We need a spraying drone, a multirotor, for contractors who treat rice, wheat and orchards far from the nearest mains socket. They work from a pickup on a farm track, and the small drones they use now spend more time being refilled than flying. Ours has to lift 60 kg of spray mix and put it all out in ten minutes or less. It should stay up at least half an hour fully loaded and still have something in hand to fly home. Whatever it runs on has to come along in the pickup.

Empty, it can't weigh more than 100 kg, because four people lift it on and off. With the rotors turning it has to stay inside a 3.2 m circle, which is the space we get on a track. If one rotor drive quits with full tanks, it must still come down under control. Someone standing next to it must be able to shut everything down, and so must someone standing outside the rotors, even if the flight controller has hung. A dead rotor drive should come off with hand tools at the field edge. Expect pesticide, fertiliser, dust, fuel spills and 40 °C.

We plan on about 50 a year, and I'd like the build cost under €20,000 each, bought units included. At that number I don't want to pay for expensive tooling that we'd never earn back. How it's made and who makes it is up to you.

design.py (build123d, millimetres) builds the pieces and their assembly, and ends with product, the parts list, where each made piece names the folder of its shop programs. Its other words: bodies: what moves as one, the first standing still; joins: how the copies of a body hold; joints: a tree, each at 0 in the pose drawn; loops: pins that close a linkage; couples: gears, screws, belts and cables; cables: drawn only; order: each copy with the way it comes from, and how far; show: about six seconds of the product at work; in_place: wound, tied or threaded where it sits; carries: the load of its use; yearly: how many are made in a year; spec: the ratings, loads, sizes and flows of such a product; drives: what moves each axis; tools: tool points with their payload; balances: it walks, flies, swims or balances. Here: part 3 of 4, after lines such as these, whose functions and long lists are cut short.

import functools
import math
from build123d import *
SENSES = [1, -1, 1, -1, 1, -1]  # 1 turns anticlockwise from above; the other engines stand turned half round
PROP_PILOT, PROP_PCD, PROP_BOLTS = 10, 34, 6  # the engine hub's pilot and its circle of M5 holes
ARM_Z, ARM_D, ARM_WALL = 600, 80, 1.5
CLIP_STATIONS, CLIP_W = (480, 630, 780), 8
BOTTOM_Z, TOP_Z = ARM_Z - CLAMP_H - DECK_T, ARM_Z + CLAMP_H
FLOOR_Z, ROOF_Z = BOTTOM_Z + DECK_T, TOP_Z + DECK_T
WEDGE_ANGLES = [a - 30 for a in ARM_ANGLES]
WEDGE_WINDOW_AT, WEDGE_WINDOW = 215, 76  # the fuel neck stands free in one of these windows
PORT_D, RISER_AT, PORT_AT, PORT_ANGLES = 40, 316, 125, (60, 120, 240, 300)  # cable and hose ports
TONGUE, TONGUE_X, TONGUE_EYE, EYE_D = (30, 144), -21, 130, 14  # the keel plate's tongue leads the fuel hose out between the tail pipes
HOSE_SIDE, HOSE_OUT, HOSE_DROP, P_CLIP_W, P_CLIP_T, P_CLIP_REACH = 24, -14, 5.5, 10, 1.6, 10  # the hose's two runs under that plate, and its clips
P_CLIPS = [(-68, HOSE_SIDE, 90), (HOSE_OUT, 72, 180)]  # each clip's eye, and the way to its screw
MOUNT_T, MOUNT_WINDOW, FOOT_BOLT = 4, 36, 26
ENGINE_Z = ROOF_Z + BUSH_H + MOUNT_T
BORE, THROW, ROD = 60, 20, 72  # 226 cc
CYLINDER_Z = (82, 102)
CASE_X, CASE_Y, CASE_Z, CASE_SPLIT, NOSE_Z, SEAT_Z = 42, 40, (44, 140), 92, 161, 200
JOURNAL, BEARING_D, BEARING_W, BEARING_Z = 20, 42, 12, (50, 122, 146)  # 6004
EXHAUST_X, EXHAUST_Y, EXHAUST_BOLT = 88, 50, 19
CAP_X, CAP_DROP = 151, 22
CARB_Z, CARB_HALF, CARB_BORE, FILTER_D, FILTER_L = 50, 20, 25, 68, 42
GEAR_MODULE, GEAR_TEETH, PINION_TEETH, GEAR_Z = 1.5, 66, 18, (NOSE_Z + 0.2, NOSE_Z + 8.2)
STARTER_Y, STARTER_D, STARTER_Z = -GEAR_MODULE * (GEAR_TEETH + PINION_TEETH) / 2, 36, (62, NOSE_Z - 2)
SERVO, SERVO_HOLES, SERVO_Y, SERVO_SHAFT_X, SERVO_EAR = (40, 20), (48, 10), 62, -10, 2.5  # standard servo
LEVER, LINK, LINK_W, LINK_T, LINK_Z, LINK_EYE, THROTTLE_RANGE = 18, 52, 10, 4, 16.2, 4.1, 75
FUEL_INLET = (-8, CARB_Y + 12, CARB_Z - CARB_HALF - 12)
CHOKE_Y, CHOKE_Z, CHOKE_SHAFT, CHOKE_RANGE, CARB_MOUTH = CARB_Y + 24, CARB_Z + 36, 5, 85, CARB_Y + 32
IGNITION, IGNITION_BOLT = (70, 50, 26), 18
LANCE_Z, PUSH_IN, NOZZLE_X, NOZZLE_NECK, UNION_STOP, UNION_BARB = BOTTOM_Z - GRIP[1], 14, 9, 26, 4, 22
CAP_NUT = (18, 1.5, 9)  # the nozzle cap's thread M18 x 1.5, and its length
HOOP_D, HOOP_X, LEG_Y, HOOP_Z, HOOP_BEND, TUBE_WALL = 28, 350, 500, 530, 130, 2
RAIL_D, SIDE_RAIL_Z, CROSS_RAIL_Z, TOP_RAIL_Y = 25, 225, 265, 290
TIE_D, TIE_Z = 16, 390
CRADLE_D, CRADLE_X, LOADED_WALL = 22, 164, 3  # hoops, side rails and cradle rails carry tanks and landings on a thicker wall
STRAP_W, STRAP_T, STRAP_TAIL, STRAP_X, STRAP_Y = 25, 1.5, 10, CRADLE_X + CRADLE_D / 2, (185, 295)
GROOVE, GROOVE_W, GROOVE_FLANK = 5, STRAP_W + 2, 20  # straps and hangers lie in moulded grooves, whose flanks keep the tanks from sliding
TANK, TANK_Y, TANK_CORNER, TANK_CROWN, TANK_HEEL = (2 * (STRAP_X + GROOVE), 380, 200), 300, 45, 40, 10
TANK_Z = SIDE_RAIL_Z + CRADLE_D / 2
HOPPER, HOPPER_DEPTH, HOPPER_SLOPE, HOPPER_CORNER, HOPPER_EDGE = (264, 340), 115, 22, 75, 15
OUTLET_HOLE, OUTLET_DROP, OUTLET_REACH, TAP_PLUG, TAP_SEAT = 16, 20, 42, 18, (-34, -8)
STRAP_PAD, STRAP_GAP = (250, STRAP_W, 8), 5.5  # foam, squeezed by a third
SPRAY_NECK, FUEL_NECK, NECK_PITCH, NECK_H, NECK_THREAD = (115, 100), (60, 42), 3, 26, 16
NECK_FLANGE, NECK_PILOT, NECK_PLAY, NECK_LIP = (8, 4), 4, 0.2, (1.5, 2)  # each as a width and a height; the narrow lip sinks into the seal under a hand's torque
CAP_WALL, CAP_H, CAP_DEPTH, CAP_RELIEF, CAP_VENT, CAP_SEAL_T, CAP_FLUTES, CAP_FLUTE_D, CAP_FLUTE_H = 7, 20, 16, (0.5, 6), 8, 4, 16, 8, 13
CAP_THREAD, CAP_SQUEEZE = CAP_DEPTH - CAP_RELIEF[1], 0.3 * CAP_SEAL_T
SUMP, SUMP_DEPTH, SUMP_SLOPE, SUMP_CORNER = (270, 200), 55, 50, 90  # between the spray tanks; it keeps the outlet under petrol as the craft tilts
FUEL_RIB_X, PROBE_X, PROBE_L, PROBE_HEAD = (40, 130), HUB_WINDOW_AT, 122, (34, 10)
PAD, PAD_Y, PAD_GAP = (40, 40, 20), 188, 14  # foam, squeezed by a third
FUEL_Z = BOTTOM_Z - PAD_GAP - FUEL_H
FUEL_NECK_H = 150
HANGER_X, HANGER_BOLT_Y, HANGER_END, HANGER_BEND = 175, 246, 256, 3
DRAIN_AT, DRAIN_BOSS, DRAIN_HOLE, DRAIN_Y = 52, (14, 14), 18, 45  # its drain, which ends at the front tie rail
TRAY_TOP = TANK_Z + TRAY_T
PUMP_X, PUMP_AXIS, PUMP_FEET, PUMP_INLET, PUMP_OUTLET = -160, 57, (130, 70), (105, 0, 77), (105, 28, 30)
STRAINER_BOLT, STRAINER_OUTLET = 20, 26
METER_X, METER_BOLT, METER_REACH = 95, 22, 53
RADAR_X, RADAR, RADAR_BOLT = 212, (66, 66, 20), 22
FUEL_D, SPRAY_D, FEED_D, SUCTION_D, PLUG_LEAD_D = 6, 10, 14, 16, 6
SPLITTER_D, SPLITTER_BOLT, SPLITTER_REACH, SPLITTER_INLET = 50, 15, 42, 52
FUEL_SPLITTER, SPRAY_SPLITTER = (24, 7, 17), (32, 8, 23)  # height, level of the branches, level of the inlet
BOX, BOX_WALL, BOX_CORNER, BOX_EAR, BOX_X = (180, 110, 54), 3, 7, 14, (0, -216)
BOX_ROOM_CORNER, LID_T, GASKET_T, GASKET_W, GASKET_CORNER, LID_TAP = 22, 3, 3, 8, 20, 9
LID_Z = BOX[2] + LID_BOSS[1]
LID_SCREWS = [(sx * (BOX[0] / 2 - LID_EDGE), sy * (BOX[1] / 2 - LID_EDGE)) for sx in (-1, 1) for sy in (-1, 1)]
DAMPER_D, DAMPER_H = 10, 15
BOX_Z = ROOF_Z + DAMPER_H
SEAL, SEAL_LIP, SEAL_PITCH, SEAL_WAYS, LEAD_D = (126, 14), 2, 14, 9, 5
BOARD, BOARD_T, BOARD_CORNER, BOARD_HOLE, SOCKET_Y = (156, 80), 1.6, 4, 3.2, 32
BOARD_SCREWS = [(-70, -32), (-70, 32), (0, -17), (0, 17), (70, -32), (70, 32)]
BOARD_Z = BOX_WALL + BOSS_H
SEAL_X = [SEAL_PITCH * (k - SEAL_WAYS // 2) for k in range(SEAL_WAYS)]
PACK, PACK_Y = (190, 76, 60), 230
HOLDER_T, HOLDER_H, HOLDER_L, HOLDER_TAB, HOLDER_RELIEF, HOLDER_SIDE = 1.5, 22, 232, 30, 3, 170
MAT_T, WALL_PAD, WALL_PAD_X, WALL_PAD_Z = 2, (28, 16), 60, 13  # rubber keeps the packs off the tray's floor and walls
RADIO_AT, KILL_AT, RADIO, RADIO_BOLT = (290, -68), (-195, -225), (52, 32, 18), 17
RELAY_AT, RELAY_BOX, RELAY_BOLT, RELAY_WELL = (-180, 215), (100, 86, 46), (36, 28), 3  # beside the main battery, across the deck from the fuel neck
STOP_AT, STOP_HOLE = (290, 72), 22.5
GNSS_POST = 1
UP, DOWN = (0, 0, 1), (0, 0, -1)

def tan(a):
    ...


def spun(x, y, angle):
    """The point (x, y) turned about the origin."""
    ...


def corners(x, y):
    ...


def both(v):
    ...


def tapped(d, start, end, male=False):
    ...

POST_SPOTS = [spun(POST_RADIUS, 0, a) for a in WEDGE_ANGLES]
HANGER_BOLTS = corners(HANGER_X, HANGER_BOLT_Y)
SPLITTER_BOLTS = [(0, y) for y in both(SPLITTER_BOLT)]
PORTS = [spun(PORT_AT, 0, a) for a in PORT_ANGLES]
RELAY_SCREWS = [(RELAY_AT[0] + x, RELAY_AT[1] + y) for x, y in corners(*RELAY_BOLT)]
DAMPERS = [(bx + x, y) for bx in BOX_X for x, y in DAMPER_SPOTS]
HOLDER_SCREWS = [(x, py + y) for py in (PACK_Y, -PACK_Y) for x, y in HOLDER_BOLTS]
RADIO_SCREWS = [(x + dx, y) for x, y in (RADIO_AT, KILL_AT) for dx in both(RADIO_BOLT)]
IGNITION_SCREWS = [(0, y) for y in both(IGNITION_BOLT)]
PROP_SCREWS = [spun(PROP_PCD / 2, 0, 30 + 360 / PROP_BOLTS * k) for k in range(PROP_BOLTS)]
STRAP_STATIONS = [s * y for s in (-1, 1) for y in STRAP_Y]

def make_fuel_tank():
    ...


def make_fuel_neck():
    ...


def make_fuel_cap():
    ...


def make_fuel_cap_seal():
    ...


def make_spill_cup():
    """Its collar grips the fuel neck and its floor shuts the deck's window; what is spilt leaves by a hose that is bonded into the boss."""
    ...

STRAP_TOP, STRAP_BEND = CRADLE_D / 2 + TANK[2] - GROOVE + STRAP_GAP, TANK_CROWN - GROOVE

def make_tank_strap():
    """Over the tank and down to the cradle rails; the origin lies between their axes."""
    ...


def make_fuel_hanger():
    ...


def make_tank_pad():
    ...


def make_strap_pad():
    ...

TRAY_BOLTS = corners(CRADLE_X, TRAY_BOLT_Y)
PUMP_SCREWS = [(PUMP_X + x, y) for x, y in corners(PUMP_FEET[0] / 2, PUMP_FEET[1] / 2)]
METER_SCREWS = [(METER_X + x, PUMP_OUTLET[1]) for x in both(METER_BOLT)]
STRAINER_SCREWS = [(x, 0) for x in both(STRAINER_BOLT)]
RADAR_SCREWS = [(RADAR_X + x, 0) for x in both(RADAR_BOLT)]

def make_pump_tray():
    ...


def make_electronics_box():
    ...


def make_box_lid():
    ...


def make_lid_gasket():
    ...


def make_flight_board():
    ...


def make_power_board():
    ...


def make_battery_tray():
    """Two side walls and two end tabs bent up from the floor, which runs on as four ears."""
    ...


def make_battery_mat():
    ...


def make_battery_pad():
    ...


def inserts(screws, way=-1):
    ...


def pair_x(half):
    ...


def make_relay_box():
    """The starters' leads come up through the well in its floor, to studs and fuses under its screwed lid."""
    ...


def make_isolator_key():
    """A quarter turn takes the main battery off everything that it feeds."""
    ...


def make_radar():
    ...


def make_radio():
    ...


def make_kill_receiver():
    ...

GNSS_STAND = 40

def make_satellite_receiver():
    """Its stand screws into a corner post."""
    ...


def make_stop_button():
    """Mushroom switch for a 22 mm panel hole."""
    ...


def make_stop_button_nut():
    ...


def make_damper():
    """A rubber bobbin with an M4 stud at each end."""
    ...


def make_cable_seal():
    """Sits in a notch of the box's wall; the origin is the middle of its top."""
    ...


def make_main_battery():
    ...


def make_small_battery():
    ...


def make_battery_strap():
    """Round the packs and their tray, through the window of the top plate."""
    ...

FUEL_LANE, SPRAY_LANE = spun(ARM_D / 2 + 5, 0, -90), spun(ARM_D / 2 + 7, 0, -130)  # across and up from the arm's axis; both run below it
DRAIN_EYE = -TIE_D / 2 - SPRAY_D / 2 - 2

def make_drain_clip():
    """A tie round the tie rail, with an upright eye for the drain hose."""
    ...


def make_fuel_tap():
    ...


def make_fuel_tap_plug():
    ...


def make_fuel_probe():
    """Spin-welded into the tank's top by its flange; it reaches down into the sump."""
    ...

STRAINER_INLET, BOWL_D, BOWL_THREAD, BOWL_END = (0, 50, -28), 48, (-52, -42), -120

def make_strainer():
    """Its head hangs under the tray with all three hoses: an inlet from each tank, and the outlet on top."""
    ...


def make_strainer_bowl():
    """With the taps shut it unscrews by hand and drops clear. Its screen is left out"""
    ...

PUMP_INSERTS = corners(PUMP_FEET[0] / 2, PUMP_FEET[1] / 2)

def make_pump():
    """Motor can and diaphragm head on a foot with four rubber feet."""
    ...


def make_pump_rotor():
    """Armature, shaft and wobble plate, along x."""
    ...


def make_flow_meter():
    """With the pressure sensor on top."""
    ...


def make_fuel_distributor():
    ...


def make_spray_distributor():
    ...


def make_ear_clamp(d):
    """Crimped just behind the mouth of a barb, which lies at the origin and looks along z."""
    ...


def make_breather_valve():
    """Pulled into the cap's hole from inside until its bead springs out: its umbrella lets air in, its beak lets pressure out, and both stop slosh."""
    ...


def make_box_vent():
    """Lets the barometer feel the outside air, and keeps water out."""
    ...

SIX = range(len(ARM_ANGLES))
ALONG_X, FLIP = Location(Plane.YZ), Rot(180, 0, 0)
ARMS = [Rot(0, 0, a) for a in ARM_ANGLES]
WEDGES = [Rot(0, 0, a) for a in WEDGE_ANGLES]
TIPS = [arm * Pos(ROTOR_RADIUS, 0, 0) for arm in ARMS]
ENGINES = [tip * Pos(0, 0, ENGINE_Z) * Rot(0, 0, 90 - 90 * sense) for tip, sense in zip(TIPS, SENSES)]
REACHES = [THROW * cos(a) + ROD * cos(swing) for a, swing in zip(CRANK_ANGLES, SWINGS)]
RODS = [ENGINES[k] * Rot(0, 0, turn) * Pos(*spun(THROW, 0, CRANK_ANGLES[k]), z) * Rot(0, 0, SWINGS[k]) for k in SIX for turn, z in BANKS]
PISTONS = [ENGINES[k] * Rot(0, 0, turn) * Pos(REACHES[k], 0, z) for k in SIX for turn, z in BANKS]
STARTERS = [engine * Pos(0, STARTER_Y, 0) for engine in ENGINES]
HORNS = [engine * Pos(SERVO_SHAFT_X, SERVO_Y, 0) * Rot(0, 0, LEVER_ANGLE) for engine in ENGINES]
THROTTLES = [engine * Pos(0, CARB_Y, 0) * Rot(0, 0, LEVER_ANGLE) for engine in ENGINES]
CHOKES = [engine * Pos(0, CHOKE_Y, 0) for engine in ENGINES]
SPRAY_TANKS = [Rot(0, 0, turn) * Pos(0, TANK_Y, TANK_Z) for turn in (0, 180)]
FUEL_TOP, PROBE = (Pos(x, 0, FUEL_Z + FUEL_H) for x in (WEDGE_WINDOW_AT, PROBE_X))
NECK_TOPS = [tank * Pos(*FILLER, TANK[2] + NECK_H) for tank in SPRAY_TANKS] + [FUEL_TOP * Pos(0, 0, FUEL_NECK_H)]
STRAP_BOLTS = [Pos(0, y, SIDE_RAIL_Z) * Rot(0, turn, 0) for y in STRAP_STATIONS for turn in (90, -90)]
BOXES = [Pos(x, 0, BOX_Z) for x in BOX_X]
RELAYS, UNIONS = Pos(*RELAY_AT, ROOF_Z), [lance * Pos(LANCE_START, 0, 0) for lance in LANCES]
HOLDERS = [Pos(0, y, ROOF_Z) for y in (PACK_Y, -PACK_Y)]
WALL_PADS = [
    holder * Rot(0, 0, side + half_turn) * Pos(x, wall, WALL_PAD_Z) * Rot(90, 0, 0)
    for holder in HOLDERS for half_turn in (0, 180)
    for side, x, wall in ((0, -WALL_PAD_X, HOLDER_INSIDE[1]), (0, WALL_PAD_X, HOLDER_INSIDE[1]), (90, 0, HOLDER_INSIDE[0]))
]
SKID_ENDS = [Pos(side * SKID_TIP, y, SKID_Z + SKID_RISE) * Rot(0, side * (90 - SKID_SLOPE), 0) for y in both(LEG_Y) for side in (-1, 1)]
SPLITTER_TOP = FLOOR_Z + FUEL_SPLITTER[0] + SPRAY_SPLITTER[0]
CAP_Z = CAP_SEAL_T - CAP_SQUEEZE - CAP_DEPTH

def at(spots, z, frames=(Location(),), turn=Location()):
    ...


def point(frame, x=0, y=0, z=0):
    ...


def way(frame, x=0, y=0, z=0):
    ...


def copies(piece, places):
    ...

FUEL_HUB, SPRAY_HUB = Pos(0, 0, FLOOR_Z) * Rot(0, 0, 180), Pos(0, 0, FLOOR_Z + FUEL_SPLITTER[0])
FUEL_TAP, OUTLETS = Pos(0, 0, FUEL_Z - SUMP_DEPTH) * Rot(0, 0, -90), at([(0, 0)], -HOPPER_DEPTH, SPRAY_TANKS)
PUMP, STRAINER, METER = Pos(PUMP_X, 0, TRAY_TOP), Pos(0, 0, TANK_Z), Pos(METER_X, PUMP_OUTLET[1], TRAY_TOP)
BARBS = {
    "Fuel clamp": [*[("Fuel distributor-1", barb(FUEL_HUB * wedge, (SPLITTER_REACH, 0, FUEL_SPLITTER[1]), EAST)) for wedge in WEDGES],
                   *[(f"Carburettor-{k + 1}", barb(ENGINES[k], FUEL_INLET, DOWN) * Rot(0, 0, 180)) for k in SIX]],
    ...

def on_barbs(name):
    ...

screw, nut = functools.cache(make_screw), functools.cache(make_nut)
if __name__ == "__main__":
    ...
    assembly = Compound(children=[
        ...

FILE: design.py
        *copies(make_breather_valve(), at([(0, 0)], CAP_Z + CAP_H, NECK_TOPS)),  # Breather valve
        *copies(make_tank_strap(), at([(0, y) for y in STRAP_STATIONS], SIDE_RAIL_Z)),  # Tank strap
        *copies(make_strap_pad(), at([(0, y) for y in STRAP_STATIONS], SIDE_RAIL_Z + STRAP_TOP - STRAP_PAD[2])),  # Strap pad
        *copies(screw(5, 35), at([(0, 0)], STRAP_X + STRAP_T, STRAP_BOLTS)),  # Strap bolt
        *copies(nut(5), at([(0, 0)], CRADLE_X - CRADLE_D / 2, STRAP_BOLTS, FLIP)),  # Strap nut
        Pos(0, 0, FUEL_Z) * make_fuel_tank(),  # Fuel tank-1
        FUEL_TOP * make_fuel_neck(),  # Fuel neck-1
        NECK_TOPS[2] * Pos(0, 0, -CAP_SQUEEZE) * make_fuel_cap_seal(),  # Fuel cap seal-1
        NECK_TOPS[2] * Pos(0, 0, CAP_Z) * make_fuel_cap(),  # Fuel cap-1
        Pos(WEDGE_WINDOW_AT, 0, ROOF_Z) * make_spill_cup(),  # Spill cup-1
        Pos(HOOP_X, DRAIN_Y, TIE_Z) * make_drain_clip(),  # Drain clip-1
        PROBE * make_fuel_probe(),  # Fuel probe-1
        FUEL_TAP * make_fuel_tap(),  # Fuel tap-1
        FUEL_TAP * make_fuel_tap_plug(),  # Fuel tap plug-1
        *copies(make_tank_pad(), at(corners(HANGER_X, PAD_Y), BOTTOM_Z - PAD[2])),  # Tank pad
        *copies(make_fuel_hanger(), at(pair_x(HANGER_X), FUEL_Z + GROOVE, turn=Rot(0, 0, 90))),  # Fuel hanger
        *copies(screw(5, 12), at(HANGER_BOLTS, FLOOR_Z)),  # Hanger bolt
        *copies(nut(5), at(HANGER_BOLTS, BOTTOM_Z - STRAP_T, turn=FLIP)),  # Hanger nut
        Pos(0, 0, TANK_Z) * make_pump_tray(),  # Pump tray-1
        *copies(screw(5, 35), at(TRAY_BOLTS, TRAY_TOP)),  # Tray bolt
        *copies(nut(5), at(TRAY_BOLTS, TANK_Z - CRADLE_D, turn=FLIP)),  # Tray nut
        PUMP * make_pump(),  # Pump-1
        Pos(PUMP_X, 0, TRAY_TOP + PUMP_AXIS) * make_pump_rotor(),  # Pump rotor-1
        STRAINER * make_strainer(),  # Strainer-1
        STRAINER * make_strainer_bowl(),  # Strainer bowl-1
        METER * make_flow_meter(),  # Flow meter-1
        Pos(RADAR_X, 0, TANK_Z) * make_radar(),  # Radar-1
        *copies(screw(4, 10), at(PUMP_SCREWS + METER_SCREWS, TANK_Z, turn=FLIP) + at(STRAINER_SCREWS + RADAR_SCREWS, TRAY_TOP)),  # Tray screw
        FUEL_HUB * make_fuel_distributor(),  # Fuel distributor-1
        SPRAY_HUB * make_spray_distributor(),  # Spray distributor-1
        *copies(make_ear_clamp(FUEL_D), on_barbs("Fuel clamp")),  # Fuel clamp
        *copies(make_ear_clamp(SPRAY_D), on_barbs("Branch clamp")),  # Branch clamp
        *copies(make_ear_clamp(FEED_D), on_barbs("Feed clamp")),  # Feed clamp
        *copies(make_ear_clamp(SUCTION_D), on_barbs("Suction clamp")),  # Suction clamp
        *copies(screw(4, 65), at(SPLITTER_BOLTS, BOTTOM_Z, turn=FLIP)),  # Distributor bolt
        *copies(nut(4), at(SPLITTER_BOLTS, SPLITTER_TOP)),  # Distributor nut
        RELAYS * make_relay_box(),  # Relay box-1
        RELAYS * make_isolator_key(),  # Isolator key-1
        Pos(*RADIO_AT, ROOF_Z) * make_radio(),  # Radio-1
        Pos(*KILL_AT, ROOF_Z) * Rot(0, 0, 180) * make_kill_receiver(),  # Kill receiver-1

        *copies(screw(4, 10), at(RELAY_SCREWS + RADIO_SCREWS, TOP_Z, turn=FLIP)),  # Unit screw
        Pos(*STOP_AT, ROOF_Z) * make_stop_button(),  # Stop button-1
        Pos(*STOP_AT, TOP_Z) * make_stop_button_nut(),  # Stop button nut-1
        Pos(*POST_SPOTS[GNSS_POST], ROOF_Z) * make_satellite_receiver(),  # Satellite receiver-1
        *copies(make_damper(), at(DAMPERS, ROOF_Z)),  # Damper
        *copies(nut(4), at(DAMPERS, TOP_Z, turn=FLIP) + at(DAMPERS, BOX_Z + BOX_WALL)),  # Damper nut
        *copies(make_electronics_box(), BOXES),  # Electronics box
        BOXES[0] * Pos(0, 0, BOARD_Z) * make_flight_board(),  # Flight board-1
        BOXES[1] * Pos(0, 0, BOARD_Z) * make_power_board(),  # Power board-1
        *copies(screw(3, 8), at(BOARD_SCREWS, BOARD_Z + BOARD_T, BOXES)),  # Board screw
        *copies(make_cable_seal(), at([(0, y) for y in both((BOX[1] - BOX_WALL) / 2)], BOX[2], BOXES)),  # Cable seal
        *copies(make_lid_gasket(), at([(0, 0)], BOX[2], BOXES)),  # Lid gasket
        *copies(make_box_lid(), at([(0, 0)], LID_Z, BOXES)),  # Box lid
        *copies(make_box_vent(), at([(0, 0)], LID_Z + LID_T, BOXES)),  # Box vent
        *copies(screw(3, 10), at(LID_SCREWS, LID_Z + LID_T, BOXES)),  # Lid screw
        *copies(make_battery_tray(), HOLDERS),  # Battery tray
        *copies(screw(4, 12), at(HOLDER_SCREWS, ROOF_Z + HOLDER_T)),  # Battery tray bolt
        *copies(nut(4), at(HOLDER_SCREWS, TOP_Z, turn=FLIP)),  # Battery tray nut
        *copies(make_battery_mat(), at([(0, 0)], HOLDER_T, HOLDERS)),  # Battery mat
        *copies(make_battery_pad(), WALL_PADS),  # Battery pad
        HOLDERS[0] * Pos(0, 0, HOLDER_T + MAT_T) * make_main_battery(),  # Main battery-1
        *copies(make_small_battery(), [HOLDERS[1] * Pos(0, y, HOLDER_T + MAT_T) for y in both(PACK[1] / 4)]),  # Small battery
        *copies(make_battery_strap(), HOLDERS),  # Battery strap
    ])


# ---------------------------------------------------------------- cables and hoses

# Each lead ends in a keyed plug or a ring terminal, which is left out; leads that lie across one another in the hub are drawn through one another

def lead(d, finish, *turns):
    """A cable or hose through the given corners, each rounded to 3.2 diameters."""
    spots = [Vector(p) for p in turns]
    ways = [(b - a).normalized() for a, b in zip(spots, spots[1:])]
    through = [(spots[0], ways[0])]
    for corner, before, after in zip(spots[1:], ways, ways[1:]):
        if (cut := 3.2 * d * tan(before.get_angle(after) / 2)) > 0.3:
            through += [(corner - before * cut, before), (corner + after * cut, after)]
    through.append((spots[-1], ways[-1]))
    return {"d": d, "finish": finish, "through": [["frame", [round(v, 2) for v in p], [round(v, 4) for v in w]] for p, w in through]}


def inside(frame, *spots):
    return [point(frame, *p) for p in spots]


# The sockets of each board, from -x to +x along its +y and -y edges
SOCKETS = [
    {1: ["link", "radar", "servo 3", "speed 3", "servo 2", "speed 2", "servo 1", "speed 1", "satellite"],
     -1: ["pack 1", "pack 2", "servo 4", "speed 4", "servo 5", "speed 5", "servo 6", "speed 6", "radio"]},
    {1: ["cells", "main", "coils 1", "coils 2", "stop", "ignition 3", "ignition 2", "ignition 1", "link"],
     -1: ["kill", "pump", "pack 1", "pack 2", "level", "ignition 4", "ignition 5", "ignition 6", "meter"]},
]
FLIGHT, POWER = 0, 1
SEAL_Z, HUB_Z, TRUNK_Z, DECK_LEAD_Z, LOOM_PITCH = BOX_Z + BOX[2] - SEAL[1] / 2, 616, 607, 682, 7
BLACK, RED, GREY, FUEL_HOSE = "black rubber", "dark red rubber", "grey rubber", "#b9b48a rubber"


def socket(box, name):
    """The side of the box that a lead enters on, and the number of its hole there."""
    side = 1 if name in SOCKETS[box][1] else -1
    return side, SOCKETS[box][side].index(name)


def plugged(box, name, out=76, rise=0):
    """From in front of the cable seal, through it and down into the socket."""
    side, k = socket(box, name)
    x = BOX_X[box] + SEAL_X[k]
    slope = [(x, side * out, SEAL_Z + rise), (x, side * (BOX[1] / 2 + 8), SEAL_Z)] if rise else [(x, side * out, SEAL_Z)]
    return [*slope, (x, side * SOCKET_Y, SEAL_Z), (x, side * SOCKET_Y, BOX_Z + BOARD_Z + BOARD_T)]


def in_port(box, side, column, row):
    """One of the four by three places in the top plate's port on that side."""
    x, y = PORTS[0]
    return (1 - 2 * box) * x + LOOM_PITCH * (column - 1.5), side * (y + LOOM_PITCH * (1 - row))


def from_hub(box, name, z=HUB_Z):
    """Up through the port and over to a socket; the leads lie in three layers, those of the far sockets on top."""
    side, k = socket(box, name)
    layer = 2 - k // 3
    x, y = in_port(box, side, layer, k % 3)
    return [(x, y, z), (x, y, SEAL_Z + layer * LOOM_PITCH), *plugged(box, name, 84 if box == FLIGHT else abs(y), layer * LOOM_PITCH)]


def down_arm(k, side, rise, out, root=55):
    """From the hub, along the inside of arm k and out through the grommet on one side of the engine."""
    v, z = side * SENSES[k] * 14, ARM_Z + rise
    return [point(ARMS[k], root, v, z), point(TIPS[k], 0, v, z), point(ENGINES[k], 0, side * out, z - ENGINE_Z)]


def from_relays(k, pole):
    """Down from the relay box, in along the gap between two arms as one of a trunk of twelve, and over the distributors toward arm k."""
    (row, column), gap = divmod(2 * k + pole, 4), WEDGES[2]
    x, y = spun(*RELAY_AT, -WEDGE_ANGLES[2])
    x, across, z = x + LOOM_PITCH * (row - 1), 5.5 * (column - 1.5), TRUNK_Z - 5.5 * row
    return [*inside(gap, (x, y + across, ROOF_Z + RELAY_WELL), (x, y + across, z), (180, across, z), (110, across, z)), point(ARMS[k], 10, -14 * SENSES[k], 638 - 6 * pole)]


def fuel_run(k):
    """From the last tie on the arm, through both clips and the grommet of the keel plate, 50 mm clear of the tail pipes, and up to the carburettor."""
    low, inlet = BOTTOM_Z - HOSE_DROP, point(ENGINES[k], *FUEL_INLET)
    knee = HOSE_OUT - 30
    run = [(-185, 0, ARM_Z + FUEL_LANE[1]), (-115, HOSE_SIDE, low), (knee, HOSE_SIDE, low), (HOSE_OUT, HOSE_SIDE + 30, low), (HOSE_OUT, P_CLIPS[1][1] + 15, low),
           (TONGUE_X, TONGUE_EYE, low - 45), (TONGUE_X, TONGUE_EYE, 585)]
    return [*(point(TIPS[k], x, SENSES[k] * y, z) for x, y, z in run), (*inlet[:2], 645), inlet]


def arm_lines(k):
    arm, wedge, engine, n = ARMS[k], WEDGES[k], ENGINES[k], k + 1
    module_z, module_y, neck_gap = BOTTOM_Z - ENGINE_Z - 11, IGNITION[1] / 2, 42
    fuel_z, spray_z = FLOOR_Z + FUEL_SPLITTER[1], FLOOR_Z + FUEL_SPLITTER[0] + SPRAY_SPLITTER[1]
    to_arm = lambda z: [*inside(wedge, (SPLITTER_REACH, 0, z), (165, 0, z), (200, neck_gap, z)), point(arm, 345, -66, z)]
    to_starter = lambda x, out: inside(engine, (x, -out, 2), (x, STARTER_Y, 40), (x, STARTER_Y, STARTER_Z[0]))
    on_lane = lambda u, lane: point(arm, u, lane[0], ARM_Z + lane[1])
    return [
        lead(5, RED, *from_relays(k, 0), *down_arm(k, -1, 5.5, 86, 118), *to_starter(7, 86)),
        lead(5, BLACK, *from_relays(k, 1), *down_arm(k, -1, 0, 95, 118), *to_starter(-7, 95)),
        lead(LEAD_D, BLACK, *from_hub(POWER, f"ignition {n}")[::-1], *down_arm(k, -1, -5.5, 66), *inside(engine, (0, -66, module_z), (0, -module_y, module_z))),
        lead(LEAD_D, BLACK, *from_hub(FLIGHT, f"speed {n}")[::-1], *down_arm(k, 1, -3, 72), *inside(engine, (0, 72, module_z), (0, module_y, module_z))),
        lead(LEAD_D, BLACK, *from_hub(FLIGHT, f"servo {n}")[::-1], *down_arm(k, 1, 3, SERVO_Y), point(engine, 0, SERVO_Y, -28)),
        lead(3, BLACK, *inside(engine, (37, -7, 150), (37, -78, 150), (12, -78, module_z - 6), (12, -module_y, module_z - 6))),
        *[lead(PLUG_LEAD_D, BLACK, *inside(engine, (s * CAP_X, 0, z - CAP_DROP), (s * CAP_X, 0, z - 48), (s * 180, -58, -5), (s * 125, -84, module_z - 7),
                                          (s * 25, -84, module_z - 7), (s * 25, -module_y, module_z - 7))) for s, z in zip((1, -1), CYLINDER_Z)],
        lead(FUEL_D, FUEL_HOSE, *to_arm(fuel_z), on_lane(420, FUEL_LANE), *fuel_run(k)),
        lead(SPRAY_D, BLACK, *to_arm(spray_z), on_lane(430, SPRAY_LANE), on_lane(802, SPRAY_LANE), point(arm, 843, 0, LANCE_Z), point(UNIONS[k], -UNION_BARB)),
    ]


def deck_lines():
    """Between the packs, boxes and receivers on the top plate."""
    pack_side, pack_end, pack_top, z = PACK_Y - PACK[1] / 2, -PACK[0] / 2, ROOF_Z + HOLDER_T + MAT_T + PACK[2], DECK_LEAD_Z
    (relay_x, relay_y), (kill_x, kill_y), (gnss_x, gnss_y) = RELAY_AT, KILL_AT, POST_SPOTS[GNSS_POST]
    packs = [("pack 1", -PACK_Y - PACK[1] / 4, 0), ("pack 2", -PACK_Y + PACK[1] / 4, 1)]
    return [
        *[lead(7, finish, (pack_end, y, z), (relay_x + RELAY_BOX[0] / 2, y, z)) for finish, y in ((RED, PACK_Y - 8), (BLACK, PACK_Y + 8))],
        *[lead(LEAD_D, finish, (relay_x + dx, relay_y - RELAY_BOX[1] / 2, z - 8), (relay_x + dx, 155, z - 8), *plugged(POWER, name, 100, -12))
          for name, finish, dx in (("main", RED, -38), ("coils 1", BLACK, -24), ("coils 2", BLACK, -10))],
        lead(LEAD_D, GREY, (pack_end + 15, pack_side, z + 18), (pack_end + 15, 145, z + 18), *plugged(POWER, "cells", 145)),
        *[lead(LEAD_D, RED, (pack_end, y, z + 12), (-140 + 15 * k, y, z + 12), (-160 + 15 * k, -160 + 15 * k, z + 18), *plugged(POWER, name, 160 - 15 * k)) for name, y, k in packs],
        *[lead(LEAD_D, RED, (-44 + 14 * k, y, pack_top), (-44 + 14 * k, y, pack_top + 20), (-40 + 14 * k, -125, pack_top + 20), *plugged(FLIGHT, name, 84)) for name, y, k in packs],
        lead(LEAD_D, BLACK, (kill_x, kill_y + RADIO[1] / 2, ROOF_Z + 9), (kill_x, kill_y + 36, ROOF_Z + 9), *plugged(POWER, "kill", 130, -12)),
        lead(LEAD_D, GREY, *plugged(FLIGHT, "link", 88, -12)[::-1], *plugged(POWER, "link", 88, -12)),
        lead(LEAD_D, BLACK, (gnss_x, gnss_y - 32, ROOF_Z + GNSS_STAND + 6), (gnss_x - 10, 135, SEAL_Z), *plugged(FLIGHT, "satellite")),
        lead(LEAD_D, BLACK, (RADIO_AT[0] - RADIO[0] / 2, RADIO_AT[1], ROOF_Z + 9), (245, RADIO_AT[1] - 4, ROOF_Z + 9), (150, -92, SEAL_Z), *plugged(FLIGHT, "radio")),
    ]


def centre_lines():
    tap_z, strainer_z = TANK_Z - HOPPER_DEPTH - OUTLET_DROP, TANK_Z + STRAINER_INLET[2]
    feed_y, feed_z, inlet_z = PUMP_OUTLET[1], TRAY_TOP + PUMP_OUTLET[2], TRAY_TOP + PUMP_INLET[2]
    spray_in, fuel_in, fuel_out = FLOOR_Z + FUEL_SPLITTER[0] + SPRAY_SPLITTER[2], FLOOR_Z + FUEL_SPLITTER[2], FUEL_Z - SUMP_DEPTH - OUTLET_DROP
    drain_x, drain_end = WEDGE_WINDOW_AT + DRAIN_AT, HOOP_X + DRAIN_EYE
    past_neck = lambda z: [(245, 47, z), (200, 47, z), (160, 6, z), (70, 6, z)]
    return [
        lead(LEAD_D, BLACK, (STOP_AT[0] - 10, STOP_AT[1], 612), (255, STOP_AT[1], 612), *past_neck(612)[1:], *from_hub(POWER, "stop")),
        lead(LEAD_D, BLACK, (RADAR_X + RADAR[0] / 2, 3, TANK_Z - 10), (RISER_AT + 11, 3, TANK_Z - 10), (RISER_AT + 11, 3, 574), (RISER_AT, 45, 574), *past_neck(574), *from_hub(FLIGHT, "radar", 600)),
        lead(LEAD_D, BLACK, (METER_X, feed_y, feed_z + 44), (METER_X, feed_y, 345), (RISER_AT + 5, 11, 345), (RISER_AT + 5, 11, 622), *past_neck(622), (0, -40, 622), *from_hub(POWER, "meter")),
        lead(LEAD_D, BLACK, point(PROBE, 0, -12, PROBE_HEAD[1]), (PROBE_X, -12, 630), (0, -60, 630), *from_hub(POWER, "level")),
        lead(LEAD_D, BLACK, (PUMP_X - 85, -12, inlet_z), (-RISER_AT, -12, inlet_z), (-RISER_AT, -9, 602), (-160, -9, 602), (-90, -9, 602), *from_hub(POWER, "pump")),
        *[lead(SUCTION_D, BLACK, (0, s * (TANK_Y - OUTLET_REACH), tap_z), (0, s * 145, tap_z), (0, s * 85, strainer_z), (0, s * STRAINER_INLET[1], strainer_z)) for s in (-1, 1)],
        lead(SUCTION_D, BLACK, (0, 0, TANK_Z + STRAINER_OUTLET), (0, 0, inlet_z), (PUMP_X + PUMP_INLET[0], 0, inlet_z)),
        lead(FEED_D, BLACK, (PUMP_X + PUMP_OUTLET[0], feed_y, feed_z), (METER_X - METER_REACH, feed_y, feed_z)),
        lead(FEED_D, BLACK, (METER_X + METER_REACH, feed_y, feed_z), (200, feed_y, feed_z), (RISER_AT, -8, feed_z), (RISER_AT, -8, spray_in), (240, -47, spray_in),
             (197, -47, spray_in), (150, 0, spray_in), (SPLITTER_INLET, 0, spray_in)),
        lead(SPRAY_D, FUEL_HOSE, (-OUTLET_REACH, 0, fuel_out), (-240, 0, fuel_out), (-RISER_AT, 5, fuel_out), (-RISER_AT, 5, 590), (-240, 0, fuel_in), (-SPLITTER_INLET, 0, fuel_in)),
        lead(SPRAY_D, FUEL_HOSE, (drain_x, 0, ROOF_Z), (drain_x, 0, 617), (RISER_AT - 8, 7, 578), (RISER_AT - 8, 7, 500), (drain_end, DRAIN_Y, 430), (drain_end, DRAIN_Y, TIE_Z - CLIP_W / 2)),
    ]


# ---------------------------------------------------------------- the product

def named(piece, first, last=None):
    return [f"{piece}-{n}" for n in range(first, (last or first) + 1)]


def share(piece, k, each=1, after=0):
    """The copies of a piece that belong to arm k."""
    return named(piece, after + k * each + 1, after + (k + 1) * each)


def one(piece, k, after=0):
    return f"{piece}-{after + k + 1}"


def blades(k):
    return f"{'Left' if SENSES[k] > 0 else 'Right'} propeller-{k // 2 + 1}"


def put(names, source=UP, travel=40):
    return {"put": [names] if isinstance(names, str) else names, "from": list(source), "travel": travel}


def made(name, material, finish, **more):
    return {name: {"folder": name.lower().replace(" ", "_"), "material": material, "finish": finish, **more}}


def unit(name, bought, material, finish, grams, **more):
    return {name: {"bought": bought, "material": material, "finish": finish, "grams": grams, **more}}


def standard(bought, *names):
    return {name: {"bought": bought, "finish": "stainless steel"} for name in names}


ALLOY, SHEET, CAST = "aluminium 6061-T6", "aluminium 5052-H32", "aluminium A356"
STEEL, STAINLESS, NYLON = "alloy steel 42CrMo4", "stainless steel 304", "PA6-GF30"
BRIGHT, ANODISED, DARK, PALE, CAST_GREY = "aluminium", "black anodised aluminium", "black paint", "#e6dfcb plastic", "#a9adb3 paint"
ENGINE = "two-stroke opposed twin petrol engine 226 cc 12.5 kW, with carburettor, choke and 24 V 600 W starter motor"
SERVO_UNIT = "digital servo 40 x 20, 7.4 V 2 A, 2 N m"
NOZZLE_UNIT = "flat fan nozzle 110-03 with drip stop, push-in for 12 mm tube"
PUMP_UNIT = "diaphragm pump 8 l/min, with 24 V 100 W motor and bypass regulator"
TANK_TAP_UNIT = "spin-weld three-way tap with non-return valve, for 12 mm hose"
FUEL_TAP_UNIT = "spin-weld three-way fuel tap with filter and non-return valve"
STRAINER_UNIT = "suction strainer 50 mesh with two inlets and screw-off bowl"
RELAY_UNIT = "sealed relay box with battery isolator, 100 A and 15 A fuses and six 120 A relays, coils 24 V 2 W"
ENGINE_PARTS = {"Lower crankcase": 1, "Upper crankcase": 1, "Cylinder": 2, "Spark plug": 2, "Crankshaft": 1, "Main bearing outer ring": 3, "Main bearing inner ring": 3,
                "Connecting rod": 2, "Piston": 2, "Propeller hub": 1, "Reed block": 1, "Carburettor": 1, "Throttle": 1, "Choke": 1, "Air filter": 1,
                "Starter motor": 1, "Starter pinion": 1, "Starter wheel": 1}


def neck_thread(size, top, length, male):
    return [{"male": male, "d": size[0], "pitch": NECK_PITCH, "from": [0, 0, top], "to": [0, 0, top - length]}]


def bowl_thread(male):
    return {"male": male, "d": BOWL_D, "pitch": 2, "from": [0, 0, BOWL_THREAD[1]], "to": [0, 0, BOWL_THREAD[0]]}


def nozzle_thread(x, top, male):
    return [{"male": male, "d": CAP_NUT[0], "pitch": CAP_NUT[1], "from": [x, 0, top], "to": [x, 0, top - CAP_NUT[2]]}]


def panel_thread(end, male):
    return {"male": male, "d": 22, "pitch": 1, "from": [0, 0, 0], "to": [0, 0, end]}


def tip_bodies(k):
    n = k + 1
    return {
        f"rotor {n}": [one("Crankshaft", k), *share("Main bearing inner ring", k, 3), one("Propeller hub", k), blades(k), one("Propeller washer", k),
                       *share("Propeller sleeve", k, PROP_BOLTS), *share("Propeller screw", k, PROP_BOLTS)],
        **{f"{body} {2 * k + j + 1}": [one(piece, 2 * k + j)] for j in (0, 1) for body, piece in (("rod", "Connecting rod"), ("piston", "Piston"))},
        f"starter {n}": [one("Starter pinion", k)],
        f"starter wheel {n}": [one("Starter wheel", k)],
        f"horn {n}": [one("Servo horn", k), one("Link screw", k)],
        f"link {n}": [one("Throttle link", k)],
        f"butterfly {n}": [one("Throttle", k), one("Link screw", k, 6)],
    }


def hinge(name, moves, place, on="frame", axis=UP, **more):
    return {"name": name, "type": "hinge", "on": on, "moves": moves, "at": place, "axis": axis, **more}


# What is set by hand in a bought unit: its name, its moving and its fixed part, where it turns, and how far
HAND_SET = [*[(f"tank tap {k + 1}", one("Tank tap plug", k), one("Tank tap", k), point(OUTLETS[k], z=-OUTLET_DROP), 180) for k in (0, 1)],
            ("fuel tap", "Fuel tap plug-1", "Fuel tap-1", point(FUEL_TAP, z=-OUTLET_DROP), 180),
            ("isolator", "Isolator key-1", "Relay box-1", point(RELAYS, z=RELAY_BOX[2]), 90),
            *[(f"choke {k + 1}", one("Choke", k), one("Carburettor", k), point(CHOKES[k], z=CARB_Z), CHOKE_RANGE) for k in SIX]]


def tip_joints(k):
    n, pair = k + 1, (2 * k, 2 * k + 1)
    return [
        hinge(f"rotor {n}", f"rotor {n}", point(ENGINES[k], z=BEARING_Z[1]), axis=(0, 0, SENSES[k])),
        *[hinge(f"big end {j + 1}", f"rod {j + 1}", point(RODS[j]), f"rotor {n}") for j in pair],
        *[{"name": f"stroke {j + 1}", "type": "slide", "on": "frame", "moves": f"piston {j + 1}", "at": point(PISTONS[j]), "axis": way(PISTONS[j], 1),
           "range": [ROD - THROW - REACHES[k], ROD + THROW - REACHES[k]]} for j in pair],
        hinge(f"starter {n}", f"starter {n}", point(STARTERS[k], z=STARTER_Z[1]), axis=(0, 0, -SENSES[k])),
        hinge(f"starter wheel {n}", f"starter wheel {n}", point(ENGINES[k], z=GEAR_Z[0]), axis=(0, 0, SENSES[k])),
        hinge(f"throttle {n}", f"horn {n}", point(HORNS[k], z=6), range=[0, THROTTLE_RANGE]),
        hinge(f"link {n}", f"link {n}", point(HORNS[k], LEVER, 0, LINK_Z), f"horn {n}"),
        hinge(f"butterfly {n}", f"butterfly {n}", point(THROTTLES[k], z=CARB_Z)),
    ]


def tip_loops(k):
    return [*[{"between": [f"rod {j + 1}", f"piston {j + 1}"], "at": point(PISTONS[j]), "axis": UP} for j in (2 * k, 2 * k + 1)],
            {"between": [f"link {k + 1}", f"butterfly {k + 1}"], "at": point(THROTTLES[k], LEVER, 0, LINK_Z), "axis": UP}]


def tip_drives(k):
    n = k + 1
    return [
        {"joint": f"rotor {n}", "by": [one("Upper crankcase", k), one("Crankshaft", k)], "rated": 20.2, "peak": 21, "speed": 5900 * 6},
        {"joint": f"throttle {n}", "by": [one("Throttle servo", k), one("Servo horn", k)], "rated": 1, "peak": 2, "speed": 750},
        {"joint": f"starter {n}", "by": [one("Starter motor", k), one("Starter pinion", k)], "rated": 1.5, "peak": 5, "speed": 2750 * 6},
    ]


def tip_joins(k):
    arm, lance = one("Arm", k), one("Lance", k)
    return [
        *[[half, arm, "clamp"] for half in share("Clamp cap", k, 4)],
        *[[clip, arm, "tie"] for clip in share("Hose clip", k, 3)],
        [one("Lance cap", k), lance, "clamp"],
        # The steel teeth of each push-in collet bite the lance, and an O-ring seals it; both are drawn as one tight bore
        *[[one(fitting, k), lance, "clamp"] for fitting in ("Nozzle", "Lance union")],
        [one("Root nut", k), "Bottom plate-1", "press"],
        *[[sleeve, blades(k), "glue"] for sleeve in share("Propeller sleeve", k, PROP_BOLTS)],
    ]


def clamp_steps(*units):
    """Each ear clamp comes along its hose, and is crimped on the barb."""
    return [put(one(name, k), way(place, z=1), 20) for name, barbs in BARBS.items() for k, (unit, place) in enumerate(barbs) if unit in units]


def distributor_steps(unit):
    """Its hoses are clamped on at the bench."""
    return [{"group": unit.lower(), "steps": [{"put": [unit]}, *clamp_steps(unit)]}, put(f"@{unit.lower()}", UP, 100)]


def cap_steps(k, cap, seal):
    return [{"group": f"cap {k + 1}", "steps": [{"put": [cap]}, put(one("Breather valve", k), DOWN), put(seal, DOWN)]}, put(f"@cap {k + 1}")]


def arm_steps(k):
    """The arm gets its plug, its liner and its four clamps in a jig, and is then screwed to the bottom plate.
    The clamp screws are only run in there: they get their torque through the plates' key holes, once cross bolts and plates have lined the clamps up."""
    saddles, caps, screws = share("Clamp saddle", k, 4), share("Clamp cap", k, 4), share("Clamp screw", k, 8)
    return [
        {"group": f"arm {k + 1}", "steps": [
            {"put": [one("Arm", k)]}, put(one("Arm plug", k), way(ARMS[k], 1)), put(one("Arm liner", k), way(ARMS[k], -1)),
            *[put(grommet, way(ARMS[k], 0, side), 10) for grommet, side in zip(share("Arm grommet", k, 2), (1, -1))],
            put(caps[:2] + saddles[2:], UP, 60), put(saddles[:2] + caps[2:], DOWN, 60), put(screws[:4], UP, 65), put(screws[4:], DOWN, 65)]},
        put(f"@arm {k + 1}", UP, 100), put(share("Floor screw", k, 8)[:4], DOWN),
    ]


def tip_steps(k):
    engine, out = ENGINES[k], way(ARMS[k], 1)
    return [
        {"group": f"keel {k + 1}", "steps": [{"put": [one("Keel plate", k)]}, put([one("Ignition module", k), one("Lance saddle", k)], DOWN), put(share("Keel screw", k, 4)),
                                             put(one("Hose grommet", k)), put(share("Fuel hose clip", k, 2), DOWN), put(share("Clip screw", k, 2), DOWN), put(share("Clip nut", k, 2))]},
        put(f"@keel {k + 1}", DOWN), put(share("Floor screw", k, 8)[4:], DOWN),
        put(one("Tip plate", k)), put(one("Tip bolt", k), UP, 115), put(one("Tip nut", k), DOWN, 20),
        put(one("Lance", k), DOWN, 60), put(one("Lance cap", k), DOWN), put(share("Lance screw", k, 2), DOWN),
        put([one("Nozzle", k), one("Nozzle cap", k)], out), put(one("Lance union", k), way(ARMS[k], -1)), *clamp_steps(one("Lance union", k)),
        {"group": f"engine {k + 1}", "steps": [
            {"put": [one("Engine plate", k)]}, put(share("Isolator bush", k, 4), DOWN), put(share("Isolator bush", k, 4, 24)), put(share("Isolator sleeve", k, 4)),
            put([one("Throttle servo", k), one("Servo horn", k)]), put(share("Servo screw", k, 4)),
            put(one("Throttle link", k)), put(one("Link screw", k)),
            put([copy for piece, each in ENGINE_PARTS.items() for copy in share(piece, k, each)], UP, 60), put(share("Engine screw", k, 4), DOWN), *clamp_steps(one("Carburettor", k)),
            put(one("Link screw", k, 6), DOWN), put(share("Silencer", k, 2), way(engine, 0, 1)), put(share("Silencer screw", k, 4), way(engine, 0, 1), 70)]},
        put(f"@engine {k + 1}", UP, 200), put(share("Isolator bolt", k, 4), UP, 50),
        {"put": share("Hose clip", k, 3), "in_place": "tied"},
    ]


def tank_steps(k, side):
    """The tank goes into the cradle with its two straps lying in their grooves."""
    straps = [j for j, y in enumerate(STRAP_STATIONS) if y * side > 0]
    return [
        {"group": f"spray tank {k + 1}", "steps": [
            {"put": [one("Spray tank", k)]}, put(one("Filler neck", k)), put([one("Tank tap", k), one("Tank tap plug", k)], DOWN),
            *[step for j in straps for step in ({"group": f"strap {j + 1}", "steps": [{"put": [one("Tank strap", j)]}, put(one("Strap pad", j), DOWN)]}, put(f"@strap {j + 1}", UP, 240))],
            *cap_steps(k, one("Filler cap", k), one("Cap seal", k))]},
        {"put": [f"@spray tank {k + 1}"], "path": [[0, -side * (TANK_Y - 86), 0], [0, 0, 480]]},
    ]


def box_steps(k, board):
    return [
        put(one("Electronics box", k)), put(share("Damper nut", k, 4, 8)), put(board, UP, 50), put(share("Board screw", k, 6)), put(share("Cable seal", k, 2)),
        put(one("Lid gasket", k)), put(one("Box lid", k)), put(share("Lid screw", k, 4)), put(one("Box vent", k)),
    ]


def all_six(joint, value):
    return {f"{joint} {k + 1}": value for k in SIX}


def rotor_turns(turns):
    """The first rotor has made so many turns, and each later one a turn less."""
    return {f"rotor {k + 1}": 360 * (turns - k) for k in SIX if turns > k}


product = {
    "name": "Six-engine petrol crop sprayer",
    "yearly": 50,
    "balances": True,
    "pieces": {
        **made("Bottom plate", ALLOY, BRIGHT), **made("Top plate", ALLOY, BRIGHT),
        **made("Corner post", ALLOY, BRIGHT), **made("Arm", ALLOY, BRIGHT),
        **made("Clamp saddle", ALLOY, BRIGHT), **made("Clamp cap", ALLOY, BRIGHT),
        **made("Arm plug", "acetal (POM)", "black plastic"), **made("Arm liner", "acetal (POM)", "black plastic"),
        **made("Tip plate", ALLOY, BRIGHT), **made("Keel plate", ALLOY, BRIGHT), **made("Engine plate", ALLOY, BRIGHT),
        **made("Isolator bush", "rubber FKM", BLACK), **made("Isolator sleeve", ALLOY, BRIGHT),
        **made("Throttle link", "phenolic laminate", "dark brown plastic"),
        **made("Left propeller", "beech", DARK), **made("Right propeller", "beech", DARK), **made("Propeller washer", ALLOY, BRIGHT),
        **made("Lance", ALLOY, ANODISED), **made("Lance saddle", ALLOY, ANODISED), **made("Lance cap", ALLOY, ANODISED),
        **made("Hoop", ALLOY, BRIGHT), **made("Skid", ALLOY, BRIGHT), **made("Side rail", ALLOY, BRIGHT), **made("Cross rail", ALLOY, BRIGHT),
        **made("Tie rail", ALLOY, BRIGHT), **made("Cradle rail", ALLOY, BRIGHT), **made("Rail saddle", ALLOY, ANODISED), **made("Rail cap", ALLOY, ANODISED),
        **made("Spray tank", "HDPE", PALE), **made("Fuel tank", "HDPE", PALE),
        **made("Filler neck", "HDPE", PALE, threads=neck_thread(SPRAY_NECK, NECK_H - NECK_LIP[1], NECK_THREAD - NECK_LIP[1], True)),
        **made("Fuel neck", "HDPE", PALE, threads=neck_thread(FUEL_NECK, FUEL_NECK_H - NECK_LIP[1], NECK_THREAD - NECK_LIP[1], True)),
        **made("Filler cap", "HDPE", PALE, threads=neck_thread(SPRAY_NECK, CAP_THREAD, CAP_THREAD, False)),
        **made("Fuel cap", "HDPE", PALE, threads=neck_thread(FUEL_NECK, CAP_THREAD, CAP_THREAD, False)), **made("Spill cup", "rubber NBR", BLACK),
        **made("Tank strap", SHEET, BRIGHT), **made("Fuel hanger", SHEET, BRIGHT), **made("Pump tray", ALLOY, BRIGHT),
        # The foam is closed-cell nitrile sponge, which bears petrol and spray
        **made("Tank pad", "foam", BLACK), **made("Strap pad", "foam", BLACK), **made("Cap seal", "foam", BLACK), **made("Fuel cap seal", "foam", BLACK),
        **made("Electronics box", ALLOY, ANODISED), **made("Box lid", ALLOY, ANODISED), **made("Lid gasket", "foam", BLACK),
        **made("Flight board", "FR4", "green plastic"), **made("Power board", "FR4", "green plastic"),
        **made("Battery tray", SHEET, BRIGHT), **made("Battery mat", "rubber NBR", BLACK), **made("Battery pad", "rubber NBR", BLACK),
        # One engine weighs 6.2 kg. The three clockwise ones are its reverse-running version, drawn alike
        **unit("Lower crankcase", ENGINE, CAST, BRIGHT, 620, threads=[tapped(6, (x, y, 0), (x, y, 14)) for x, y in corners(FOOT_BOLT, FOOT_BOLT)]),
        **unit("Upper crankcase", ENGINE, CAST, BRIGHT, 540),
        **unit("Cylinder", ENGINE, CAST, CAST_GREY, 670, threads=[tapped(5, (EXHAUST_X, EXHAUST_Y, z), (EXHAUST_X, EXHAUST_Y - 13, z)) for z in both(EXHAUST_BOLT)]),
        **unit("Spark plug", ENGINE, STEEL, BLACK, 45),
        **unit("Crankshaft", ENGINE, STEEL, "steel", 900),
        **unit("Main bearing outer ring", ENGINE, "bearing steel 100Cr6", "steel", 34), **unit("Main bearing inner ring", ENGINE, "bearing steel 100Cr6", "steel", 35),
        **unit("Connecting rod", ENGINE, STEEL, "steel", 100), **unit("Piston", ENGINE, CAST, BRIGHT, 160),
        **unit("Propeller hub", ENGINE, ALLOY, BRIGHT, 110, threads=[tapped(5, (x, y, SEAT_Z), (x, y, SEAT_Z - 15)) for x, y in PROP_SCREWS]),
        **unit("Reed block", ENGINE, CAST, BRIGHT, 160), **unit("Carburettor", ENGINE, CAST, CAST_GREY, 190),
        **unit("Throttle", ENGINE, STEEL, "zinc steel", 23, threads=[tapped(3, (LEVER, 0, LINK_Z + LINK_T + 0.2), (LEVER, 0, LINK_Z + LINK_T + 4.2))]),
        **unit("Choke", ENGINE, STEEL, "zinc steel", 18), **unit("Air filter", ENGINE, NYLON, "black plastic", 60),
        **unit("Starter motor", ENGINE, STEEL, "#55595f paint", 640), **unit("Starter pinion", ENGINE, STEEL, "steel", 270), **unit("Starter wheel", ENGINE, STEEL, "steel", 480),
        **unit("Silencer", "silencer for the 226 cc twin", ALLOY, BRIGHT, 160),
        **unit("Throttle servo", SERVO_UNIT, NYLON, "black plastic", 66),
        **unit("Servo horn", SERVO_UNIT, ALLOY, BRIGHT, 6, threads=[tapped(3, (LEVER, 0, LINK_Z - 0.2), (LEVER, 0, LINK_Z - 4.2))]),
        **unit("Link screw", "shoulder screw M3, shoulder 4 x 4.4", STAINLESS, "stainless steel", 2, threads=[tapped(3, (0, 0, 0), (0, 0, -4), True)]),
        **unit("Ignition module", "twin capacitor-discharge ignition module 7.4 V 1 A", NYLON, "#33363b plastic", 170, threads=inserts(IGNITION_SCREWS)),
        **unit("Nozzle", NOZZLE_UNIT, "acetal (POM)", "black plastic", 36, threads=nozzle_thread(NOZZLE_X, -NOZZLE_NECK, True)),
        **unit("Nozzle cap", NOZZLE_UNIT, "acetal (POM)", "black plastic", 11, threads=nozzle_thread(0, 0, False)),
        **unit("Lance union", "push-in union for 12 mm tube with a hose barb", "acetal (POM)", "black plastic", 12),
        **unit("Fuel clamp", "stepless ear clamp 6 mm", STAINLESS, "stainless steel", 1), **unit("Branch clamp", "stepless ear clamp 10 mm", STAINLESS, "stainless steel", 1.4),
        **unit("Feed clamp", "stepless ear clamp 14 mm", STAINLESS, "stainless steel", 1.8), **unit("Suction clamp", "stepless ear clamp 16 mm", STAINLESS, "stainless steel", 2),
        **unit("Breather valve", "two-way breather and relief valve for an 8 mm hole, opens at 5 mbar", "rubber FKM", BLACK, 1),
        **unit("Box vent", "self-adhesive membrane vent 12 mm", "PET", "black plastic", 0.1),
        **unit("Arm grommet", "rubber grommet for a 22 mm hole", "rubber NBR", BLACK, 1.3), **unit("Plate grommet", "rubber grommet for a 40 mm hole", "rubber NBR", BLACK, 4),

        **unit("Hose grommet", "rubber grommet for a 14 mm hole", "rubber NBR", BLACK, 1.3), **unit("Fuel hose clip", "cushioned P-clip 6 mm", STAINLESS, "stainless steel", 4),
        **unit("Hose clip", "cable tie 8 mm with two hose eyes", "PA6", "#d9d9d6 plastic", 3, flexible=True),
        **unit("Drain clip", "cable tie 8 mm with a swivel eye", "PA6", "#d9d9d6 plastic", 1.5, flexible=True),
        **unit("Propeller sleeve", "spacer sleeve 8 x 5.3 x 28", ALLOY, BRIGHT, 2.1),
        **unit("Skid plug", "ribbed rubber tube plug 30 x 2", "TPE", "#d9d9d6 plastic", 5),
        **unit("Tank tap", TANK_TAP_UNIT, "HDPE", PALE, 24), **unit("Tank tap plug", TANK_TAP_UNIT, "acetal (POM)", "black plastic", 10),
        **unit("Fuel tap", FUEL_TAP_UNIT, "HDPE", PALE, 25), **unit("Fuel tap plug", FUEL_TAP_UNIT, "acetal (POM)", "black plastic", 10),
        **unit("Fuel probe", "spin-weld capacitive fuel level sensor, 5 V 0.05 W", "HDPE", "black plastic", 35),
        **unit("Pump", PUMP_UNIT, "PP", "black plastic", 1000, threads=inserts(PUMP_INSERTS, 1)), **unit("Pump rotor", PUMP_UNIT, STEEL, "steel", 500),
        **unit("Strainer", STRAINER_UNIT, "PP", "black plastic", 90, threads=[*inserts(STRAINER_SCREWS), bowl_thread(False)]),
        **unit("Strainer bowl", STRAINER_UNIT, "PP", "black plastic", 60, threads=[bowl_thread(True)]),
        **unit("Flow meter", "flow meter 1 to 10 l/min with pressure sensor, 5 V 0.1 W", "PP", "black plastic", 140, threads=inserts(pair_x(METER_BOLT), 1)),
        **unit("Radar", "radar altimeter 24 GHz, 5 V 1.5 W", "PC", "black plastic", 110, threads=inserts(pair_x(RADAR_BOLT))),
        **unit("Fuel distributor", "six-way fuel distributor", "acetal (POM)", "black plastic", 60), **unit("Spray distributor", "six-way spray distributor", "PP", "black plastic", 55),
        **unit("Relay box", RELAY_UNIT, NYLON, "black plastic", 560, threads=inserts(corners(*RELAY_BOLT), 1)), **unit("Isolator key", RELAY_UNIT, NYLON, "dark red plastic", 8),
        **unit("Kill receiver", "radio stop receiver with two hand transmitters and a 10 A changeover contact, 7.4 V 0.5 W", ALLOY, "#33363b paint", 60, threads=inserts(pair_x(RADIO_BOLT), 1)),
        **unit("Radio", "telemetry and command radio 5 V 2 W", ALLOY, "#c9ccd0 paint", 60, threads=inserts(pair_x(RADIO_BOLT), 1)),
        **unit("Satellite receiver", "satellite receiver with compass on a stand, 5 V 0.5 W", "PC", "#d9d9d6 plastic", 70, threads=[tapped(5, (0, 0, 0), (0, 0, -12), True)]),
        **unit("Stop button", "sealed latching mushroom stop switch 22 mm with changeover contact, 10 A", NYLON, "dark red plastic", 45, threads=[panel_thread(-14, True)]),
        **unit("Stop button nut", "panel nut M22 x 1", "brass C360", "nickel", 4, threads=[panel_thread(-4, False)]),
        **unit("Damper", "rubber bobbin 10 x 15, 40 Shore A, with two M4 studs", "rubber NR", BLACK, 6, threads=[tapped(4, (0, 0, 0), (0, 0, -10), True), tapped(4, (0, 0, DAMPER_H), (0, 0, DAMPER_H + 10), True)]),
        **unit("Cable seal", "split cable entry seal 9 x 5 mm", "rubber EPDM", BLACK, 14),
        **unit("Main battery", "lithium polymer battery 22.2 V 16 Ah with protection board and thermistor", "PVC", "#23252b plastic", 1900),
        **unit("Small battery", "lithium polymer battery 7.4 V 22 Ah with protection board and thermistor", "PVC", "#7d8499 plastic", 880),
        **unit("Battery strap", "hook-and-loop battery strap 38 mm with buckle", "fabric", "black fabric", 18),
        **standard("ISO4762 M3x8", "Servo screw", "Board screw"), **standard("ISO4762 M3x10", "Lid screw"),
        **standard("ISO4762 M4x10", "Keel screw", "Tray screw", "Unit screw"), **standard("ISO4762 M4x12", "Battery tray bolt", "Clip screw"),
        **standard("ISO4762 M4x20", "Lance screw"), **standard("ISO4762 M4x65", "Distributor bolt"),
        **standard("ISO4762 M5x12", "Post screw", "Hanger bolt"), **standard("ISO4762 M5x20", "Silencer screw"),
        **standard("ISO4762 M5x35", "Strap bolt", "Tray bolt"), **standard("ISO4762 M5x45", "Propeller screw"),
        **standard("ISO4762 M6x16", "Deck screw", "Floor screw", "Engine screw"), **standard("ISO4762 M6x30", "Clamp screw"),
        **standard("ISO4762 M6x40", "Frame screw"), **standard("ISO7089 M6", "Frame washer"),
        **standard("ISO4762 M6x45", "Isolator bolt"), **standard("ISO4762 M6x100", "Root bolt"), **standard("ISO4762 M6x110", "Tip bolt"),
        **standard("ISO10511 M4", "Distributor nut", "Damper nut", "Battery tray nut", "Clip nut"), **standard("ISO7040 M5", "Strap nut", "Hanger nut", "Tray nut"),
        **standard("ISO7040 M6", "Tip nut"), **standard("CLINCH M6", "Root nut"),
    },
    "bodies": {"frame": ["Bottom plate-1"], **{body: parts for k in SIX for body, parts in tip_bodies(k).items()}, "pump rotor": ["Pump rotor-1"],
               **{name: [moving] for name, moving, *_ in HAND_SET}},
    "joins": [
        *[join for k in SIX for join in tip_joins(k)],
        # TIG welds of the landing frame
        *[[hoop, tube, "weld"] for k, hoop in enumerate(named("Hoop", 1, 2)) for tube in [*named("Skid", 1, 2), *named("Side rail", 1, 4), one("Cross rail", k), one("Tie rail", k)]],
        *[[cradle, side, "weld"] for cradle in named("Cradle rail", 1, 2) for side in named("Side rail", 1, 2)],
        *[[one("Skid plug", k), one("Skid", k // 2), "press"] for k in range(4)],
        *[[one("Rail cap", k), one("Side rail", k % 2, 2), "clamp"] for k in range(4)],
        *[[one(fitting, k), one("Spray tank", k), "weld"] for k in (0, 1) for fitting in ("Filler neck", "Tank tap")],
        *[[fitting, "Fuel tank-1", "weld"] for fitting in ("Fuel neck-1", "Fuel tap-1", "Fuel probe-1")],
        ["Spill cup-1", "Fuel neck-1", "press"], ["Drain clip-1", "Tie rail-2", "tie"],
        *[[one(name, k), unit, "crimp"] for name, barbs in BARBS.items() for k, (unit, _) in enumerate(barbs)],
        *[[pad, "Bottom plate-1", "glue"] for pad in named("Tank pad", 1, 4)],
        *[[one("Strap pad", k), one("Tank strap", k), "glue"] for k in range(4)],
        *[[one("Box vent", k), one("Box lid", k), "glue"] for k in (0, 1)],
        *[[one(piece, k), one("Battery tray", k), how] for k in (0, 1) for piece, how in (("Battery mat", "glue"), ("Battery strap", "tie"))],
        *[[pad, one("Battery tray", k), "glue"] for k in (0, 1) for pad in share("Battery pad", k, 6)],
    ],
    "joints": [*[joint for k in SIX for joint in tip_joints(k)], hinge("pump", "pump rotor", (PUMP_X, 0, TRAY_TOP + PUMP_AXIS), axis=(1, 0, 0)),
               *[hinge(name, name, place, range=[0, angle], holds_by=[moving, fixed]) for name, moving, fixed, place, angle in HAND_SET]],
    "loops": [loop for k in SIX for loop in tip_loops(k)],
    "couples": [{"follows": f"starter wheel {k + 1}", "drive": f"starter {k + 1}", "ratio": PINION_TEETH / GEAR_TEETH, "between": [one("Starter wheel", k), one("Starter pinion", k)]} for k in SIX],
    "drives": [*[drive for k in SIX for drive in tip_drives(k)], {"joint": "pump", "by": ["Pump-1", "Pump rotor-1"], "rated": 0.3, "peak": 0.6, "speed": 3000 * 6}],
    "tools": [{"on": one("Spray tank", k), "at": point(SPRAY_TANKS[k], z=TANK[2] / 3), "payload_kg": 30} for k in (0, 1)],
    # Rails, and what each feeds:
    # 22.2 V, main battery, isolator and 100 A fuse in the relay box: each starter (27 A running, 90 A peak, one at a time) through its 120 A relay, on a red
    #   and a black lead of 8 AWG aircraft wire; through the 15 A fuse, "main" and a 10 A fuse the power board, for the pump (4.5 A, "pump") and the relay
    #   coils (0.09 A each, "coils 1" and "coils 2"). "cells" brings this battery's thermistor. The isolator is off while petrol is filled.
    # 7.4 V, both small batteries, "pack 1" and "pack 2" on each board, each through a 15 A fuse and an ideal diode, so that either pack flies the craft alone:
    #   on the power board the six ignition modules (1 A each, "ignition 1" to "ignition 6"), each behind its own 2 A fuse and its own switch, and the kill
    #   receiver ("kill"); on the flight board the six servos (0.5 A running, 2 A stalled, "servo 1" to "servo 6"), each behind its own 3 A fuse.
    #   The modules fire the plugs and read the Hall sensors; "speed 1" to "speed 6" feed the governors.
    # 5 V 2 A, step-down converter on the flight board: "radar", "satellite" and "radio", each behind its own fuse.
    # 5 V, regulator on the power board: "meter" (flow and pressure) and "level" (fuel), which its 5 V controller reads and reports through "link".
    #   With 5 litres of petrol left the craft stops spraying and returns.
    # Stopping: an ignition runs unless it is told to stop, as a magneto does, so a reset, a dead controller or a loose plug leaves the engines running.
    #   The controller can stop each engine alone. The stop button ("stop") earths the line that holds all six switches on, and opens the coil and pump rail.
    #   With the rotors turning, the kill receiver does both from either of its hand transmitters, past both controllers and the telemetry radio.
    #   Its contact and the button's lie in series in that rail's way to earth, and either one earths the line.
    "cables": [*[line for k in SIX for line in arm_lines(k)], *deck_lines(), *centre_lines()],
    # Cables and hoses are laid before the top plate goes on; the leads are passed up through its ports, and connected on the deck. They have no steps of their own
    "order": [
        *[{"group": f"hoop {k + 1}", "steps": [{"put": [one("Hoop", k)]}, put(one("Tie rail", k), DOWN, 400), put(one("Cross rail", k), DOWN, 280)]} for k in (0, 1)],
        {"put": named("Cradle rail", 1, 2)}, put("Side rail-1", (0, -1, 0)), put("Side rail-2", (0, 1, 0)),
        put("@hoop 1", (-1, 0, 0)), put(named("Side rail", 3, 4), (1, 0, 0)), put("@hoop 2", (1, 0, 0)), put(named("Skid", 1, 2), DOWN, 150),
        *[put(one("Skid plug", k), way(end, z=1)) for k, end in enumerate(SKID_ENDS)],
        *tank_steps(0, 1), *tank_steps(1, -1),
        *[put([one(piece, k) for k in range(first, 8, 2)], (side * (1 - 2 * first), 0, 0), travel) for first in (0, 1) for piece, side, travel in (("Strap bolt", 1, 40), ("Strap nut", -1, 13))],
